We sell robot tooling parts online to press shops and body shops, and need a deep concave vacuum suction cup for lifting oily steel sheet.
Most of our returns come from wrong port threads and from cups that arrive out of shape.

1. Volume: 10,000 a year.
2. Vacuum and load both pass through one female 3/8 NPT port (ASME B1.20.1). The cup is fitted and changed with an ordinary metric open-ended spanner.
3. One cup carries 16 kg of oily sheet at -60 kPa with a safety factor of two, also while the robot accelerates sideways at 5 m/s².
4. On dry sheet at -90 kPa it holds 436 N of straight pull and 573 N of shear.
5. It grips convex panels down to 250 mm radius. On such a panel it still takes up 8 mm of height error, or a tilt of 8 degrees.
6. In use it stays within a clear round patch of 135 mm. At rest it stands no more than 60 mm from sheet to port face. Mass is at most 120 g.
7. No metal touches the sheet, and sheet of 0.7 mm is not left dented.
8. Chips over 1 mm do not reach the vacuum line. Whatever stops them can be replaced, and stays in place during a 5 bar blow-off.
9. Once vented, the cup returns to its shape by itself.
10. It works at 15 to 45 °C in drawing oil.
11. Versions with other port threads will follow, and must not need new tooling for the flexible part. The NPT version can be told from the others at a glance.
12. Cups ship singly by parcel and arrive with a round, unmarked lip.

The maker has CNC turning and milling, presses, sheet metal work, plastics and rubber moulding and an assembly room. Its suppliers cover castings, toolmaking, plating, anodising, springs, seals and catalogue hardware.

The designer's answer:

**What the sheet asks of the cup**

Sixteen kilograms with a factor of two is 16 × 9.81 × 2 = 314 N. At -60 kPa that takes 5,230 mm² of working area. The 436 N pull at -90 kPa takes 4,840 mm², so of these two the payload needs more area.

Shear sets the diameter. A 90 mm lip encloses 6,360 mm² and is pressed on with at most 573 N at -90 kPa, so holding 573 N of shear would need a friction coefficient of 1.0. A 112.5 mm lip encloses 9,940 mm² and is pressed on with 895 N, which brings the coefficient down to 0.64. That is plausible for a soft elastomer on dry steel.

The 135 mm patch limits growth the other way. Laid flat, the inner profile measures 61.3 mm from axis to edge, so the cup covers at most 123 mm. A 125 mm lip of the same shape would spread to about 136 mm.

**How deep the bowl must be**

A convex panel of 250 mm radius rises 7.6 mm within the spread lip. With 8 mm of height error the middle of the cup needs 15.6 mm of travel. I give it 18 mm before the central cleats meet a flat sheet. A tilt of 8 degrees moves the lip's edge by 56.25 × tan 8° = 7.9 mm, which the same depth covers.

A bellows would give more travel, but its folds swing sideways under shear. One dome with a single wall is stiffer sideways.

**A wall that flattens and then springs back**

The dome has to fold down easily and return without a separate spring. A thick, even wall returns well but resists the vacuum and seals poorly at the edge. I taper the wall instead: about 4.4 mm at 36 mm radius, 1.4 mm at 52 mm, and 0.9 to 1.0 mm in the lip.

Five ribs on the outside add return force. They are about 3 mm high near the shoulder and lower toward the lip. Two V notches cross each rib so that it can bend as the dome flattens. Their roots stop 0.2 to 0.5 mm above the dome, so the wall itself is not cut.

The material is TPU of 60 Shore A. Nitrile rubber also stands oil, but wears faster on sheet edges. Silicone tears more easily.

**Getting through the oil film**

A smooth lining would float on the oil. The inside therefore carries three bands of small blocks, 0.8 mm high along the cup's axis, and a ring of pads nearer the centre. Each band is turned half a sector from the next, and ring channels 1.5 mm wide join them. Oil and air can then reach the middle when the cup lies flat: the twelve radial channels through the pads, 0.74 mm deep square to the wall, have 12 × 2.0 × 0.74 = 18 mm² open.

Outside 50 mm radius the lining is smooth all the way round. That band does the sealing, and no channel crosses it.

The twelve cleats start at 9 mm radius and stand 1.5 mm high. They hold the sheet off the central opening. At -90 kPa, 0.7 mm steel over an 18 mm opening bows by 0.09 × 9⁴ × 4.1 / (64 × 6,600) = 0.006 mm.

**A neck that takes more than one port**

One metal core with the NPT port cut into it would save a joint and a seal. But each port thread would then need its own moulded cup, and its own plug in the mould. I split the neck: a common insert is moulded into the cup, and a fitting with the ordered port screws into it.

The insert is 6061-T6 aluminium with a 38 mm flange. If the bond did nothing, the flange's upper face would carry the pull: 436 N over 444 mm², or about 1 MPa. Two grooves and six holes through the flange give the elastomer a further grip. Under the insert lie 2.1 mm of elastomer and then the cleats, so its floor is 3.6 mm off the sheet when the cleats touch.

The fitting is also 6061-T6. A G3/8 stub engages the insert over 7 mm, and a 17.95 mm pilot centres it in an 18 mm bore. An 18 × 1.5 O-ring in a 1.2 mm deep seat is squeezed by 20 per cent under the hexagon.

Tightened to 10 N m, the joint would have about 10 / (0.2 × 0.0167) = 3 kN of preload. Full shear acts 22.6 mm below the seat and gives 13 N m. With the full pull acting too, the seat would open at about (3,000 - 436) × 11.3 / 2 = 14.5 N m, so on flat sheet it would just stay shut, with at most 12 per cent in hand. Preload from a set torque scatters by more than that, so it has to be measured. On a 250 mm panel the lip sits up to 7.6 mm lower. Full shear there could reach 17 N m and open the seat, which could leak and drop the sheet. The fitting is therefore tightened to 16 N m: 4.8 kN keeps the seat shut up to (4,800 - 436) × 11.3 / 2 = 24.7 N m, and up to 17.9 N m with a quarter of the preload lost, but it presses harder on the narrow seat. The insert's key socket must hold that torque too. Each of its six flats bears over 1.9 mm at a mean arm of 2.1 mm. With 9 mm of thread above it, the socket would be only 2.6 mm deep and bear 257 MPa, too near the yield of 276 MPa. I give 2 mm of the thread to the socket, which is 4.6 mm deep: 16,000 / (6 × 4.6 × 1.9 × 2.1) = 145 MPa. Preload and pull together shear the 7 mm of thread at only 5,236 / (0.5 × π × 15.8 × 7.0) = 30 MPa.

**The port, and telling it apart**

The port has 8.5 turns of thread, 12.0 mm long, in a bore 14.2 mm deep. That covers hand engagement, three turns by spanner and one turn of gauge tolerance. The bore runs 1.2 mm below the hexagon, into the pilot, and leaves a 2.0 mm web above the thread relief. Preload and pull together shear that web at 5,236 / (π × 13.9 × 2.0) = 60 MPa, against a yield of 276 MPa in tension.

The hexagon is 22 mm across flats, a common spanner size. A groove 1.5 mm wide runs round it and marks the NPT version.

**Stopping chips**

A bought stainless mesh disc, 11 × 2 mm, presses into the lower end of the stub. Its openings are 0.6 mm. Suction pushes it against a shoulder. A 5 bar blow-off on a clogged mesh pushes the whole disc the other way with up to 0.5 × 93 = 47 N. I estimate that the press fit holds about 100 N.

With the cup off the tool, a rod through the port pushes the old disc out through the insert and the cup's throat.

**Making 10,000 a year**

The volume pays for a two-plate injection mould. It parts at the lip's outer edge, clear of the sealing band. It also shuts on both ends of the insert, which keeps elastomer out of the thread and O-ring seat. For this the insert stands 0.3 mm proud of the neck, and its length is held to 19 mm, +0.05/-0.

The insert is turned from round bar and the fitting from 22 mm hexagon bar. Die castings would still need the threads and seal faces cut, so I see no gain in a second tool.

**Assembly and service**

1. The insert is turned, broached, drilled, anodised and primed, and the cup is moulded round it.
2. The O-ring goes into its seat.
3. The fitting is screwed down with thread locker, to 16 N m. A 12 mm hexagon key from below holds the insert, so the torque does not pass through the elastomer.
4. The mesh disc is pressed in from below.

A worn cup is changed whole at its port. There are no cables, and the vacuum hose belongs to the tool. For the parcel, the cup sits upside down in a card with a 36 mm hole. The 42.7 mm shoulder carries it and nothing touches the lip.

**Check against the brief**

No cup ships until the preload at 16 N m has been measured, with the key holding the insert by its socket. Full pull and shear on a 250 mm panel need at least 573 × 30.2 / 5.65 + 436 = 3,500 N.

- Port and spanner: met, 3/8 NPT and 22 mm flats.
- 16 kg on oily sheet: to be tested. The lip has 1.9 times the area needed. Sideways, with the factor of two on both loads, 160 N against 596 - 314 = 282 N of pressing force needs a friction coefficient of 0.57 through oil. Handbooks give plain cups on oily sheet only about 0.1, so all hangs on the tread. If it falls short, the tread must change or the lip grow: the patch has room for a 123 mm lip, which would need 0.40.
- 436 N pull and 573 N shear: to be tested, for the screwed joint's preload at 16 N m, the grip and the elastomer's hold on the insert.
- Curvature, height error and tilt: the travel is there; sealing is to be tested.
- Patch, height and mass: met, at most 123 mm, 53.6 mm and under 110 g.
- No metal on the sheet: met, 3.6 mm clear as the cleats touch.
- No dents: met over the central opening. To be tested while thin sheet still spans the open bowl. There the small-deflection formula, which overstates it, gives 1.24 × 0.09 × 56² / 0.7² = 714 MPa at full vacuum, far past the yield of drawing steel. The dome must fold well before that: the vacuum that folds it has to be worked out, and the wall thinned if it is too high.
- Chips: met for grains over 1 mm, with 0.6 mm openings; not met for a thin sliver, which could pass end on, so a finer mesh has to be chosen. Changing the mesh: met. Hold in blow-off: to be tested.
- Return to shape, and oil at 15 to 45 °C: to be tested.
- Other ports: met, with the same moulded cup. NPT mark: met.
- Parcel: to be tested by drops.
- 10,000 a year: to be tested, by the mould's cycle time.

The weak spots are my own trade-offs. The thin lip seals well but wears first. The seat under the hexagon is only 0.15 mm wide at the flats, 38 mm² in all. It bears 126 MPa from preload and up to about 210 MPa at one side under full shear on a curved panel. That is below yield, but bedding-in costs preload, so I want it measured again after loading. If too little is left, the hexagon must grow to 24 mm flats. The insert does not shrink with the elastomer, so a moulded cup may stand about 0.3 mm taller, still well under 60 mm.

design.py (build123d, millimetres) builds the pieces and their assembly, and ends with product, the parts list, where each made piece names the folder of its shop programs. Its other words: bodies: what moves as one, the first standing still; joins: how the copies of a body hold; joints: a tree, each at 0 in the pose drawn; holds_by: the pair that keeps a setting, or hand, or load; order: each copy with the way it comes from, and how far; show: about six seconds of the product at work; stands: false if it is held, hung or bolted down; mounted: what a wall, door or bench holds; flexes: a piece that bends as the hinge; in_place: wound, tied or threaded where it sits; yearly: how many are made in a year; spec: the ratings, loads, sizes and flows of such a product; turn: leaves its place by turning; drives: what moves each axis; tools: tool points with their payload.

FILE: design.py
"""Deep concave friction suction cup, 110 mm class, with a 3/8 NPT female port and mesh filter."""

import math
from functools import cache

from build123d import *


HEIGHT = 53.6

# Cup body, outside; radii and heights from the middle of the lip plane
LIP_R = 112.5 / 2
LIP_EDGE = 0.8
LIP_ROUND = 0.8
LIP_ROOT = (52.9, 3.5)
DOME_FOOT = (52.8, 4.3)
DOME_HEAD = (21.5, 23.2)
DOME_RADIUS = 61
WAIST_BLEND = 4
SHOULDER = (21.3, 27.6)
SHOULDER_ROUND = 2
NECK_R = 35 / 2
NECK_FOOT = 29.6
NECK_BLEND = 3
NECK_TOP = 40.3
NECK_DRAFT = 0.6

# Ribs
RIBS = 5
RIB_START = (19.5, 28.4)
RIB_KNEE = (26, 25)
RIB_TIP = (52.2, 7)
RIB_RADIUS = 85
RIB_HEEL = (51.1, 5)
RIB_KEEL = [(38, 15), (19.5, 21.5)]  # buried in the dome's wall
RIB_WIDTHS = (6.4, 4)
RIB_ROUND = 0.3  # of the crest's edges, and of the blend into the dome
NOTCHES = [((30.1, 20.9), 36), ((46.2, 11), 36)]  # root of each vee, and its opening angle
NOTCH_DRAFT = 2
NOTCH_REACH = 4
CUP_TURN = 0.5  # of the ribs against the hexagon, as the thread comes tight

# Cup body, inside
SEAL_EDGE_R = 55.6
SEAL_ROOT = (52, 3.1)
BOWL_RADIUS = 80
BOWL_HEAD = (35.8, 12.7)
CEILING = 19.5  # flat under the insert's flange, so that the cleats meet the sheet first
CEILING_BLEND = 20
THROAT_R = 8  # the filter and the key pass through it
THROAT_DRAFT = 3

# Tread: three bands of blocks between V channels, each band turned half a sector
SECTORS = 12
BAND_RADII = (50, 42.5, 35)
BAND_WIDTH = 6
TREAD_HEIGHT = 0.8
RADIAL_CHANNEL = 2
SLANT_CHANNEL = 1.1
SLANTS = ((5, 0.6), (13, 7.5))  # degrees from the sector's middle, at a band's inner and outer edge
RAMP = ((43.8, 8.4), (46, 6.3))  # bevels the inner ends of the outer band's blocks
RAMP_START = 4.5  # degrees from the sector's middle: the middle triangle has no bevel
PAD_RADII = (18.5, 27.5)
CLEAT_RADII = (9, 17)
CLEAT_HEIGHT = 1.5

# Elastic travel: the dome flattens until the cleats meet a flat sheet, less on a convex panel, and lets the neck tilt
STROKE = CEILING - CLEAT_HEIGHT
CURVED_PANEL_STROKE = 10
TILT = 10

# Fitting; heights from the underside of the hexagon
HEX_FLATS = 22
HEX_CORNERS = 24
HEX_HEIGHT = 13
HEX_CHAMFER = 1.3
GROOVE_D = 21.6
GROOVE_WIDTH = 1.5
GROOVE_Z = 6.5
STUB_D = 16.66  # G3/8, ISO 228-1
STUB_PITCH = 25.4 / 19
STUB_LENGTH = 14.1  # 7 mm of thread engage, ample for preload and pull, and leave depth for the key socket
STUB_CHAMFER = 1
RELIEF_D = 14.8
RELIEF_WIDTH = 2.1
PILOT_BORE = 18  # H8, in the insert
PILOT_D = PILOT_BORE - 0.05  # centres the fitting, backs the O-ring and carries the floor of the port
PILOT_LENGTH = 3.2
AIR_BORE = 9
EDGE_BREAK = 0.3
ROOT_ROUND = 0.4
BORE_ROUND = 0.2
SEAT_Z = HEIGHT - HEX_HEIGHT

# Port: 3/8-18 NPT female, ASME B1.20.1, drawn with its taper helix, on which it seals; diameters at the face, depths from it
PORT_PITCH = 25.4 / 18
PORT_TAPER = 1 / 16  # on diameter
PORT_ANGLE = 60
PORT_GAUGE_D = 15.926  # pitch diameter E1
PORT_THREAD_HEIGHT = 0.8 * PORT_PITCH
PORT_MAJOR = PORT_GAUGE_D + PORT_THREAD_HEIGHT
PORT_MINOR = PORT_GAUGE_D - PORT_THREAD_HEIGHT
PORT_FLAT = PORT_PITCH / 2 - PORT_THREAD_HEIGHT * math.tan(math.radians(PORT_ANGLE / 2))  # of root and crest
PORT_TURNS = 8.5  # 4.3 by hand, 3 by spanner and 1 of gauge tolerance
PORT_LENGTH = PORT_TURNS * PORT_PITCH
PORT_DEPTH = 14.2  # 1.5 pitches of run-out under the last full turn
PORT_MOUTH = 17.2  # countersunk past the root, so that the first turn has no feather edge
PORT_SINK = (PORT_MOUTH - PORT_MINOR) / (2 - PORT_TAPER)  # where the 90 degree countersink meets the taper

# O-ring 18 x 1.5, squeezed by a fifth
ORING_BORE = 18
ORING_CORD = 1.5
GLAND_D = 21.7
GLAND_DEPTH = 1.2

# Mesh filter disc, pressed into the end of the stub: suction holds it on its shoulder, and a rod through the port pushes it out
FILTER_D = 11
FILTER_HEIGHT = 2
FILTER_SEAT_D = FILTER_D - 0.1  # press fit, which the thin crimped rim takes up
FILTER_SEAT_DEPTH = 2.2
MESH_PITCH = 0.8
MESH_WIRE = 0.2

# Neck insert; depths from its rim face
RIM_D = 25  # h8: the mould shuts on it
RIM_LENGTH = 3
BARREL_D = 29
KEY_GROOVE_DEPTHS = (5, 9)
KEY_GROOVE_WIDTH = 2
KEY_GROOVE_D = 27.5
FLANGE_D = 38
FLANGE_THICKNESS = 5
INSERT_LENGTH = 19  # +0.05/-0, so that the shut mould pinches it
ANCHOR_HOLES = 6
ANCHOR_D = 2.5
ANCHOR_PCD = 33.5
SOCKET_DRILL = 15.25
SOCKET_DEPTH = 14.4  # leaves 4.6 mm of key socket, which holds 16 N m
SOCKET_RELIEF_D = 17
SOCKET_THREAD_DEPTH = SOCKET_DEPTH - RELIEF_WIDTH
PILOT_BORE_DEPTH = 3.5
KEY_FLATS = 12.1  # socket for a 12 mm hexagon key, ISO 2936: it holds the insert while the fitting is tightened
KEY_BORE = 12.3


def tan(degrees):
    return math.tan(math.radians(degrees))


def polar(radius, degrees):
    return radius * math.cos(math.radians(degrees)), radius * math.sin(math.radians(degrees))


def corner(sketch, point):
    return sketch.vertices().sort_by_distance((*point, 0))[0]


def on_taper(diameter, depth):
    """Radius and height, at a depth in the port, of the cone that has this diameter at the face."""
    return (diameter - depth * PORT_TAPER) / 2, HEX_HEIGHT - depth


def make_skin():
    """The cup's outer form, solid: lip band, step, dome, shoulder and neck."""
    neck_edge = (NECK_R - (NECK_TOP - NECK_FOOT) * tan(NECK_DRAFT) / 2, NECK_TOP)
    neck_foot = (2 * NECK_R - neck_edge[0], NECK_FOOT)
    with BuildPart() as skin:
        with BuildSketch(Plane.XZ) as section:
            with BuildLine():
                Polyline((0, 0), (LIP_R, 0), (LIP_R, LIP_EDGE), LIP_ROOT, DOME_FOOT)
                RadiusArc(DOME_FOOT, DOME_HEAD, -DOME_RADIUS)
                Polyline(DOME_HEAD, SHOULDER, neck_foot, neck_edge, (0, NECK_TOP), (0, 0))
            make_face()
            for point, radius in ((DOME_HEAD, WAIST_BLEND), (SHOULDER, SHOULDER_ROUND), (neck_foot, NECK_BLEND), ((LIP_R, LIP_EDGE), LIP_ROUND)):
                fillet(corner(section, point), radius)
        revolve(axis=Axis.Z)
    return skin.part


def make_rib():
    """One rib along +X: its crest has a slight crease at the knee, and it tapers toward the lip."""
    head, tip = (width / 2 for width in RIB_WIDTHS)
    start, end = RIB_START[0] - RIB_ROUND, RIB_TIP[0] + RIB_ROUND
    with BuildPart() as rib:
        with BuildSketch(Plane.XZ) as side:
            with BuildLine():
                Polyline(RIB_TIP, RIB_HEEL, *RIB_KEEL, RIB_START, RIB_KNEE)
                RadiusArc(RIB_KNEE, RIB_TIP, RIB_RADIUS)
            make_face()
            fillet(corner(side, RIB_TIP), 2 * RIB_ROUND)
        extrude(amount=RIB_WIDTHS[0], both=True)
        with BuildSketch():
            Polygon((start, -head), (end, -tip), (end, tip), (start, head), align=None)
        extrude(amount=NECK_TOP, mode=Mode.INTERSECT)
        crest = [face for face in rib.faces() if face.normal_at().Z > 0.1 or face.center().X > RIB_HEEL[0]]
        fillet([edge for face in crest for edge in face.edges() if abs(edge.center().Y) > tip / 2], RIB_ROUND)
    return rib.part


def make_notches():
    """The two vees across one rib, which let it bend flat."""
    with BuildPart() as notches:
        with BuildSketch(Plane.XZ):
            for (r, z), opening in NOTCHES:
                Polygon((r, z), (r + NOTCH_REACH * tan(opening), z + NOTCH_REACH), (r - NOTCH_REACH * tan(NOTCH_DRAFT), z + NOTCH_REACH), align=None)
        extrude(amount=RIB_WIDTHS[0], both=True)
    return notches.part


def make_bowl():
    """The room under the dome, down to the floor of the tread's channels."""
    ceiling_edge = (FLANGE_D / 2, CEILING)
    with BuildPart() as bowl:
        with BuildSketch(Plane.XZ) as section:
            with BuildLine():
                Polyline(BOWL_HEAD, ceiling_edge, (0, CEILING), (0, 0), (SEAL_EDGE_R, 0), SEAL_ROOT)
                RadiusArc(SEAL_ROOT, BOWL_HEAD, -BOWL_RADIUS)
            make_face()
            fillet(corner(section, ceiling_edge), CEILING_BLEND)
        revolve(axis=Axis.Z)
    return bowl.part


def ring_sector(inner, outer):
    """One sector of a ring about +X, less half a radial channel at each side."""
    half = 180 / SECTORS
    apex = RADIAL_CHANNEL / 2 / math.sin(math.radians(half))
    with BuildSketch() as sector:
        Circle(outer)
        Circle(inner, mode=Mode.SUBTRACT)
        Polygon((apex, 0), (apex + outer, -outer * tan(half)), (apex + outer, outer * tan(half)), align=None, mode=Mode.INTERSECT)
    return sector.sketch


def tread_sector(outer):
    """Five blocks: a middle triangle, two slanted blocks and two end triangles."""
    inner = outer - BAND_WIDTH
    with BuildSketch() as blocks:
        add(ring_sector(inner, outer))
        for side in (1, -1):
            for at_inner, at_outer in SLANTS:
                start, end = Vector(polar(inner, side * at_inner)), Vector(polar(outer, side * at_outer))
                run = end - start
                with Locations((start + end) / 2):
                    Rectangle(2 * run.length, SLANT_CHANNEL, rotation=math.degrees(math.atan2(run.Y, run.X)), mode=Mode.SUBTRACT)
    return blocks.sketch


def make_ramp():
    """What the bevel takes off the outer band, from one middle triangle to the next."""
    top, foot = RAMP
    with BuildPart() as ramp:
        with BuildSketch(Plane.XZ.rotated((0, 0, RAMP_START))):
            Polygon(top, (top[0], foot[1]), foot, align=None)
        revolve(axis=Axis.Z, revolution_arc=360 / SECTORS - 2 * RAMP_START)
    return ramp.part


def make_tread():
    """The blocks of three bands and a ring of pads, all standing equally high on the bowl."""
    bowl, ramp = make_bowl(), make_ramp()
    rings = [*map(tread_sector, BAND_RADII), ring_sector(*PAD_RADII)]
    with BuildPart() as tread:
        with BuildSketch():
            for number, sector in enumerate(rings):
                with PolarLocations(0, SECTORS, start_angle=number * 180 / SECTORS):
                    add(sector)
        extrude(amount=CEILING + TREAD_HEIGHT)
        with Locations((0, 0, -TREAD_HEIGHT)):
            add(bowl, mode=Mode.SUBTRACT)
        with PolarLocations(0, SECTORS):
            add(ramp, mode=Mode.SUBTRACT)
    return tread.part


@cache
def make_hollow():
    """All that lies under the cup: the bowl less tread and cleats, and the throat up to the insert."""
    tread, cleat = make_tread(), ring_sector(*CLEAT_RADII)
    throat = SEAT_Z - INSERT_LENGTH - CEILING
    with BuildPart() as hollow:
        add(make_bowl())
        with Locations((0, 0, CEILING)):
            Cone(THROAT_R, THROAT_R - throat * tan(THROAT_DRAFT), throat, align=(Align.CENTER, Align.CENTER, Align.MIN))
        with BuildSketch(Plane.XY.offset(STROKE)):
            with PolarLocations(0, SECTORS, start_angle=180 / SECTORS):
                add(cleat)
        extrude(amount=CLEAT_HEIGHT, mode=Mode.SUBTRACT)
        add(tread, mode=Mode.SUBTRACT)
    return hollow.part


def make_ribbed_skin():
    rib, notches = make_rib(), make_notches()
    with BuildPart() as ribbed:
        add(make_skin())
        with PolarLocations(0, RIBS):
            add(rib)
        fillet(ribbed.edges(Select.NEW), RIB_ROUND)
        with PolarLocations(0, RIBS):
            add(notches, mode=Mode.SUBTRACT)
    return ribbed.part


def make_insert_blank():
    """The insert's outside, which the elastomer flows round: rim, grooved barrel and drilled flange."""
    flange_top = FLANGE_THICKNESS - INSERT_LENGTH
    with BuildPart() as blank:
        with BuildSketch(Plane.XZ) as section:
            Polygon((0, 0), (0, -INSERT_LENGTH), (FLANGE_D / 2, -INSERT_LENGTH), (FLANGE_D / 2, flange_top), (BARREL_D / 2, flange_top),
                    (BARREL_D / 2, -RIM_LENGTH), (RIM_D / 2, -RIM_LENGTH), (RIM_D / 2, 0), align=None)
            chamfer([corner(section, p) for p in ((FLANGE_D / 2, -INSERT_LENGTH), (FLANGE_D / 2, flange_top), (BARREL_D / 2, -RIM_LENGTH))], EDGE_BREAK)
            fillet([corner(section, p) for p in ((BARREL_D / 2, flange_top), (RIM_D / 2, -RIM_LENGTH))], ROOT_ROUND)
            with Locations(*[(KEY_GROOVE_D / 2, -depth) for depth in KEY_GROOVE_DEPTHS]):
                Rectangle(BARREL_D - KEY_GROOVE_D, KEY_GROOVE_WIDTH, align=(Align.MIN, Align.MAX), mode=Mode.SUBTRACT)
        revolve(axis=Axis.Z)
        with Locations((0, 0, flange_top)), PolarLocations(ANCHOR_PCD / 2, ANCHOR_HOLES):
            Hole(ANCHOR_D / 2)
    return blank.part


def make_cup_body():
    """Polyurethane, 60 Shore A, moulded round the neck insert, whose rim face is its origin."""
    skin, hollow, insert = make_ribbed_skin(), make_hollow(), make_insert_blank()
    with BuildPart() as cup:
        with Locations((0, 0, -SEAT_Z)):
            add(skin)
            add(hollow, mode=Mode.SUBTRACT)
        add(insert, mode=Mode.SUBTRACT)
    return cup.part


def make_neck_insert():
    """Carries the load from the elastomer to the fitting; it seats the O-ring in its rim, and has a key socket through its floor."""
    thread_start = PILOT_BORE_DEPTH + (PILOT_BORE - STUB_D) / 2
    with BuildPart() as insert:
        add(make_insert_blank())
        with BuildSketch(Plane.XZ) as bore:
            Polygon((0, 0), (0, -INSERT_LENGTH), (KEY_BORE / 2 + EDGE_BREAK, -INSERT_LENGTH), (KEY_BORE / 2, EDGE_BREAK - INSERT_LENGTH),
                    (KEY_BORE / 2, -SOCKET_DEPTH), (SOCKET_RELIEF_D / 2, -SOCKET_DEPTH), (SOCKET_RELIEF_D / 2, -SOCKET_THREAD_DEPTH),
                    (STUB_D / 2, -SOCKET_THREAD_DEPTH), (STUB_D / 2, -thread_start), (PILOT_BORE / 2, -PILOT_BORE_DEPTH),
                    (PILOT_BORE / 2, -GLAND_DEPTH), (GLAND_D / 2, -GLAND_DEPTH), (GLAND_D / 2, 0), align=None)
            chamfer(corner(bore, (PILOT_BORE / 2, -GLAND_DEPTH)), EDGE_BREAK)
            fillet(corner(bore, (GLAND_D / 2, -GLAND_DEPTH)), ROOT_ROUND)
        revolve(axis=Axis.Z, mode=Mode.SUBTRACT)
        with BuildSketch(Plane.XY.offset(-INSERT_LENGTH)):
            RegularPolygon(KEY_FLATS / 2, 6, major_radius=False)
        extrude(amount=INSERT_LENGTH - SOCKET_DEPTH, mode=Mode.SUBTRACT)
    return insert.part


def make_port_turn(depth):
    """One turn of the port's thread groove, rising on the taper from this depth."""
    root, z = on_taper(PORT_MAJOR, depth)
    inner = root - PORT_THREAD_HEIGHT - PORT_FLAT / 2
    half = PORT_FLAT / 2 + (root - inner) * tan(PORT_ANGLE / 2)
    with BuildPart() as groove:
        with BuildLine() as path:
            Helix(PORT_PITCH, PORT_PITCH, root, center=(0, 0, z), cone_angle=math.degrees(math.atan(PORT_TAPER / 2)))
        with BuildSketch(Plane.XZ):
            Polygon((root, z - PORT_FLAT / 2), (root, z + PORT_FLAT / 2), (inner, z + half), (inner, z - half), align=None)
        sweep(path=path.line, is_frenet=True)
    return groove.part


def make_fitting():
    """Hexagon with the vacuum port, which also mounts the cup; the groove marks the NPT thread."""
    relief_end = -PILOT_LENGTH - RELIEF_WIDTH
    filter_shoulder = FILTER_SEAT_DEPTH - STUB_LENGTH
    port_floor = on_taper(PORT_MINOR, PORT_DEPTH)
    turns = [make_port_turn(PORT_LENGTH - turn * PORT_PITCH) for turn in range(math.ceil(PORT_TURNS))]
    with BuildPart() as fitting:
        with BuildSketch(Plane.XZ) as section:
            Polygon((0, HEX_HEIGHT), (0, -STUB_LENGTH), (STUB_D / 2, -STUB_LENGTH), (STUB_D / 2, relief_end), (RELIEF_D / 2, relief_end),
                    (RELIEF_D / 2, -PILOT_LENGTH), (PILOT_D / 2, -PILOT_LENGTH), (PILOT_D / 2, 0), (HEX_CORNERS / 2, 0), (HEX_CORNERS / 2, HEX_HEIGHT), align=None)
            chamfer(corner(section, (HEX_CORNERS / 2, HEX_HEIGHT)), HEX_CHAMFER)
            chamfer(corner(section, (STUB_D / 2, -STUB_LENGTH)), STUB_CHAMFER)
            chamfer([corner(section, p) for p in ((PILOT_D / 2, -PILOT_LENGTH), (HEX_CORNERS / 2, 0))], EDGE_BREAK)
            fillet(corner(section, (PILOT_D / 2, 0)), ROOT_ROUND)
            with Locations((GROOVE_D / 2, GROOVE_Z)):
                Rectangle(HEX_CORNERS - GROOVE_D, GROOVE_WIDTH, align=Align.MIN, mode=Mode.SUBTRACT)
        revolve(axis=Axis.Z)
        with BuildSketch():
            RegularPolygon(HEX_FLATS / 2, 6, major_radius=False)
        extrude(amount=HEX_HEIGHT + STUB_LENGTH, both=True, mode=Mode.INTERSECT)
        with BuildSketch(Plane.XZ) as bore:
            Polygon((0, HEX_HEIGHT), (0, -STUB_LENGTH), (FILTER_SEAT_D / 2 + EDGE_BREAK, -STUB_LENGTH), (FILTER_SEAT_D / 2, EDGE_BREAK - STUB_LENGTH),
                    (FILTER_SEAT_D / 2, filter_shoulder), (AIR_BORE / 2, filter_shoulder), (AIR_BORE / 2, HEX_HEIGHT - PORT_DEPTH),
                    port_floor, on_taper(PORT_MINOR, PORT_SINK), (PORT_MOUTH / 2, HEX_HEIGHT), align=None)
            fillet([corner(bore, p) for p in (port_floor, (FILTER_SEAT_D / 2, filter_shoulder))], BORE_ROUND)
        revolve(axis=Axis.Z, mode=Mode.SUBTRACT)
        for turn in turns:
            add(turn, mode=Mode.SUBTRACT)
    return fitting.part


def make_o_ring():
    with BuildPart() as ring:
        Torus((ORING_BORE + ORING_CORD) / 2, ORING_CORD / 2)
    return ring.part


def make_mesh_filter():
    """Stainless gauze in a crimped rim."""
    wires = int(AIR_BORE / MESH_PITCH)
    with BuildPart() as disc:
        with BuildSketch():
            Circle(FILTER_D / 2)
            Circle(AIR_BORE / 2, mode=Mode.SUBTRACT)
        extrude(amount=FILTER_HEIGHT)
        chamfer(disc.edges().filter_by(GeomType.CIRCLE).group_by(SortBy.RADIUS)[-1], EDGE_BREAK)
        with BuildSketch(Plane.XY.offset(FILTER_HEIGHT / 2)):
            with GridLocations(MESH_PITCH, 0, wires, 1):
                Rectangle(MESH_WIRE, FILTER_D)
            with GridLocations(0, MESH_PITCH, 1, wires):
                Rectangle(FILTER_D, MESH_WIRE)
            Circle((FILTER_D + AIR_BORE) / 4, mode=Mode.INTERSECT)
        extrude(amount=MESH_WIRE / 2, both=True)
    return disc.part


if __name__ == "__main__":
    assembly = Compound(children=[
        Location((0, 0, SEAT_Z), (0, 0, CUP_TURN)) * make_cup_body(),  # Cup body-1
        Location((0, 0, SEAT_Z), (0, 0, CUP_TURN)) * make_neck_insert(),  # Neck insert-1
        Location((0, 0, SEAT_Z), (0, 0, 90)) * make_fitting(),  # Fitting-1
        Location((0, 0, SEAT_Z - GLAND_DEPTH / 2)) * make_o_ring(),  # O-ring-1
        Location((0, 0, SEAT_Z - STUB_LENGTH + FILTER_SEAT_DEPTH - FILTER_HEIGHT)) * make_mesh_filter(),  # Mesh filter-1
    ])

NECK = ["Neck insert-1", "Fitting-1", "O-ring-1", "Mesh filter-1"]

product = {
    "name": "Deep concave friction suction cup 110, 3/8 NPT female",
    "yearly": 10000,
    "pieces": {
        "Cup body": {"folder": "cup_body", "material": "TPU", "finish": "#f47a35 translucent plastic"},
        "Neck insert": {"folder": "neck_insert", "material": "aluminium 6061-T6", "finish": "dark grey anodised aluminium",
                        "threads": [{"male": False, "d": STUB_D, "pitch": STUB_PITCH, "from": [0, 0, -PILOT_BORE_DEPTH], "to": [0, 0, -SOCKET_THREAD_DEPTH]}]},
        "Fitting": {"folder": "fitting", "material": "aluminium 6061-T6", "finish": "aluminium",
                    "threads": [{"male": True, "d": STUB_D, "pitch": STUB_PITCH, "from": [0, 0, -PILOT_LENGTH - RELIEF_WIDTH], "to": [0, 0, -STUB_LENGTH]},
                                {"male": False, "d": PORT_MAJOR, "pitch": PORT_PITCH, "from": [0, 0, HEX_HEIGHT], "to": [0, 0, HEX_HEIGHT - PORT_LENGTH]}]},
        "O-ring": {"bought": f"ORING {ORING_BORE}x{ORING_CORD}", "material": "rubber NBR"},
        "Mesh filter": {"bought": f"rimmed mesh filter disc {FILTER_D} x {FILTER_HEIGHT}, stainless", "material": "stainless steel 304", "finish": "stainless steel", "grams": 0.4},
    },
    # The cup body's neck is bonded to the insert and stays with it; only its dome and lip move
    "bodies": {"neck": NECK, "lip": ["Cup body-1"]},
    "joins": [
        ["Cup body-1", "Neck insert-1", "overmould"],
        ["Mesh filter-1", "Fitting-1", "press"],  # it is changed from below, through the throat and the key socket
        ["Fitting-1", "Neck insert-1", "glue"],  # thread locker in the G3/8 thread, tightened to 16 N m
    ],
    # The whole dome bends, round the insert's flange: it tilts about any level axis, and its lip spreads to 121 as it flattens
    "joints": [{"name": "dome", "type": "turn-slide", "on": "neck", "moves": "lip", "at": [0, 0, NECK_FOOT], "axis": [0, 0, 1], "about": [0, 1, 0],
                "range": {"slide": [0, STROKE], "turn": [-TILT, TILT]}, "flexes": "Cup body-1", "holds_by": "load"}],
    # No motor, board or cable: the only supply is vacuum, -60 to -90 kPa, through the port. The dome is its own return spring.
    "drives": [],
    "stands": False,
    "mounted": ["Fitting-1"],
    "order": [
        {"put": ["Neck insert-1"]},
        {"put": ["Cup body-1"], "in_place": "poured"},  # it is injected round the primed insert
        {"put": ["O-ring-1"], "from": [0, 0, 1], "travel": 10},
        {"put": ["Fitting-1"], "from": [0, 0, 1], "travel": 25},  # screwed down until the hexagon seats on the rim, with a key in the insert's socket
        {"put": ["Mesh filter-1"], "from": [0, 0, -1], "travel": 30},
    ],
    "show": [
        {"move": {"dome.turn": TILT}, "seconds": 0.8},
        {"move": {"dome.turn": -TILT}, "seconds": 1.4},
        {"move": {"dome.turn": 0}, "seconds": 0.8},
        {"move": {"dome.slide": CURVED_PANEL_STROKE}, "seconds": 1.2},
        {"move": {"dome.slide": CURVED_PANEL_STROKE}, "seconds": 1},
        {"move": {"dome.slide": 0}, "seconds": 0.8},
    ],
    "tools": [{"on": "Cup body-1", "at": [0, 0, 0], "payload_kg": 16}],
    "spec": {
        "size": [2 * LIP_R, 2 * LIP_R, HEIGHT],
        "grams": 107.1,
        "mates": [["Fitting-1", "3/8 NPT"]],
        # Pull and shear on dry sheet at -90 kPa
        "loads": [{"on": "Cup body-1", "newtons": 436, "way": [0, 0, -1], "at": [0, 0, STROKE]},
                  {"on": "Cup body-1", "newtons": 573, "way": [1, 0, 0], "at": [0, 0, STROKE]}],
        "flows": [{"of": "air", "bar": -0.9, "in": [0, 0, CEILING + 1], "out": [0, 0, HEIGHT - 1]}],
    },
}
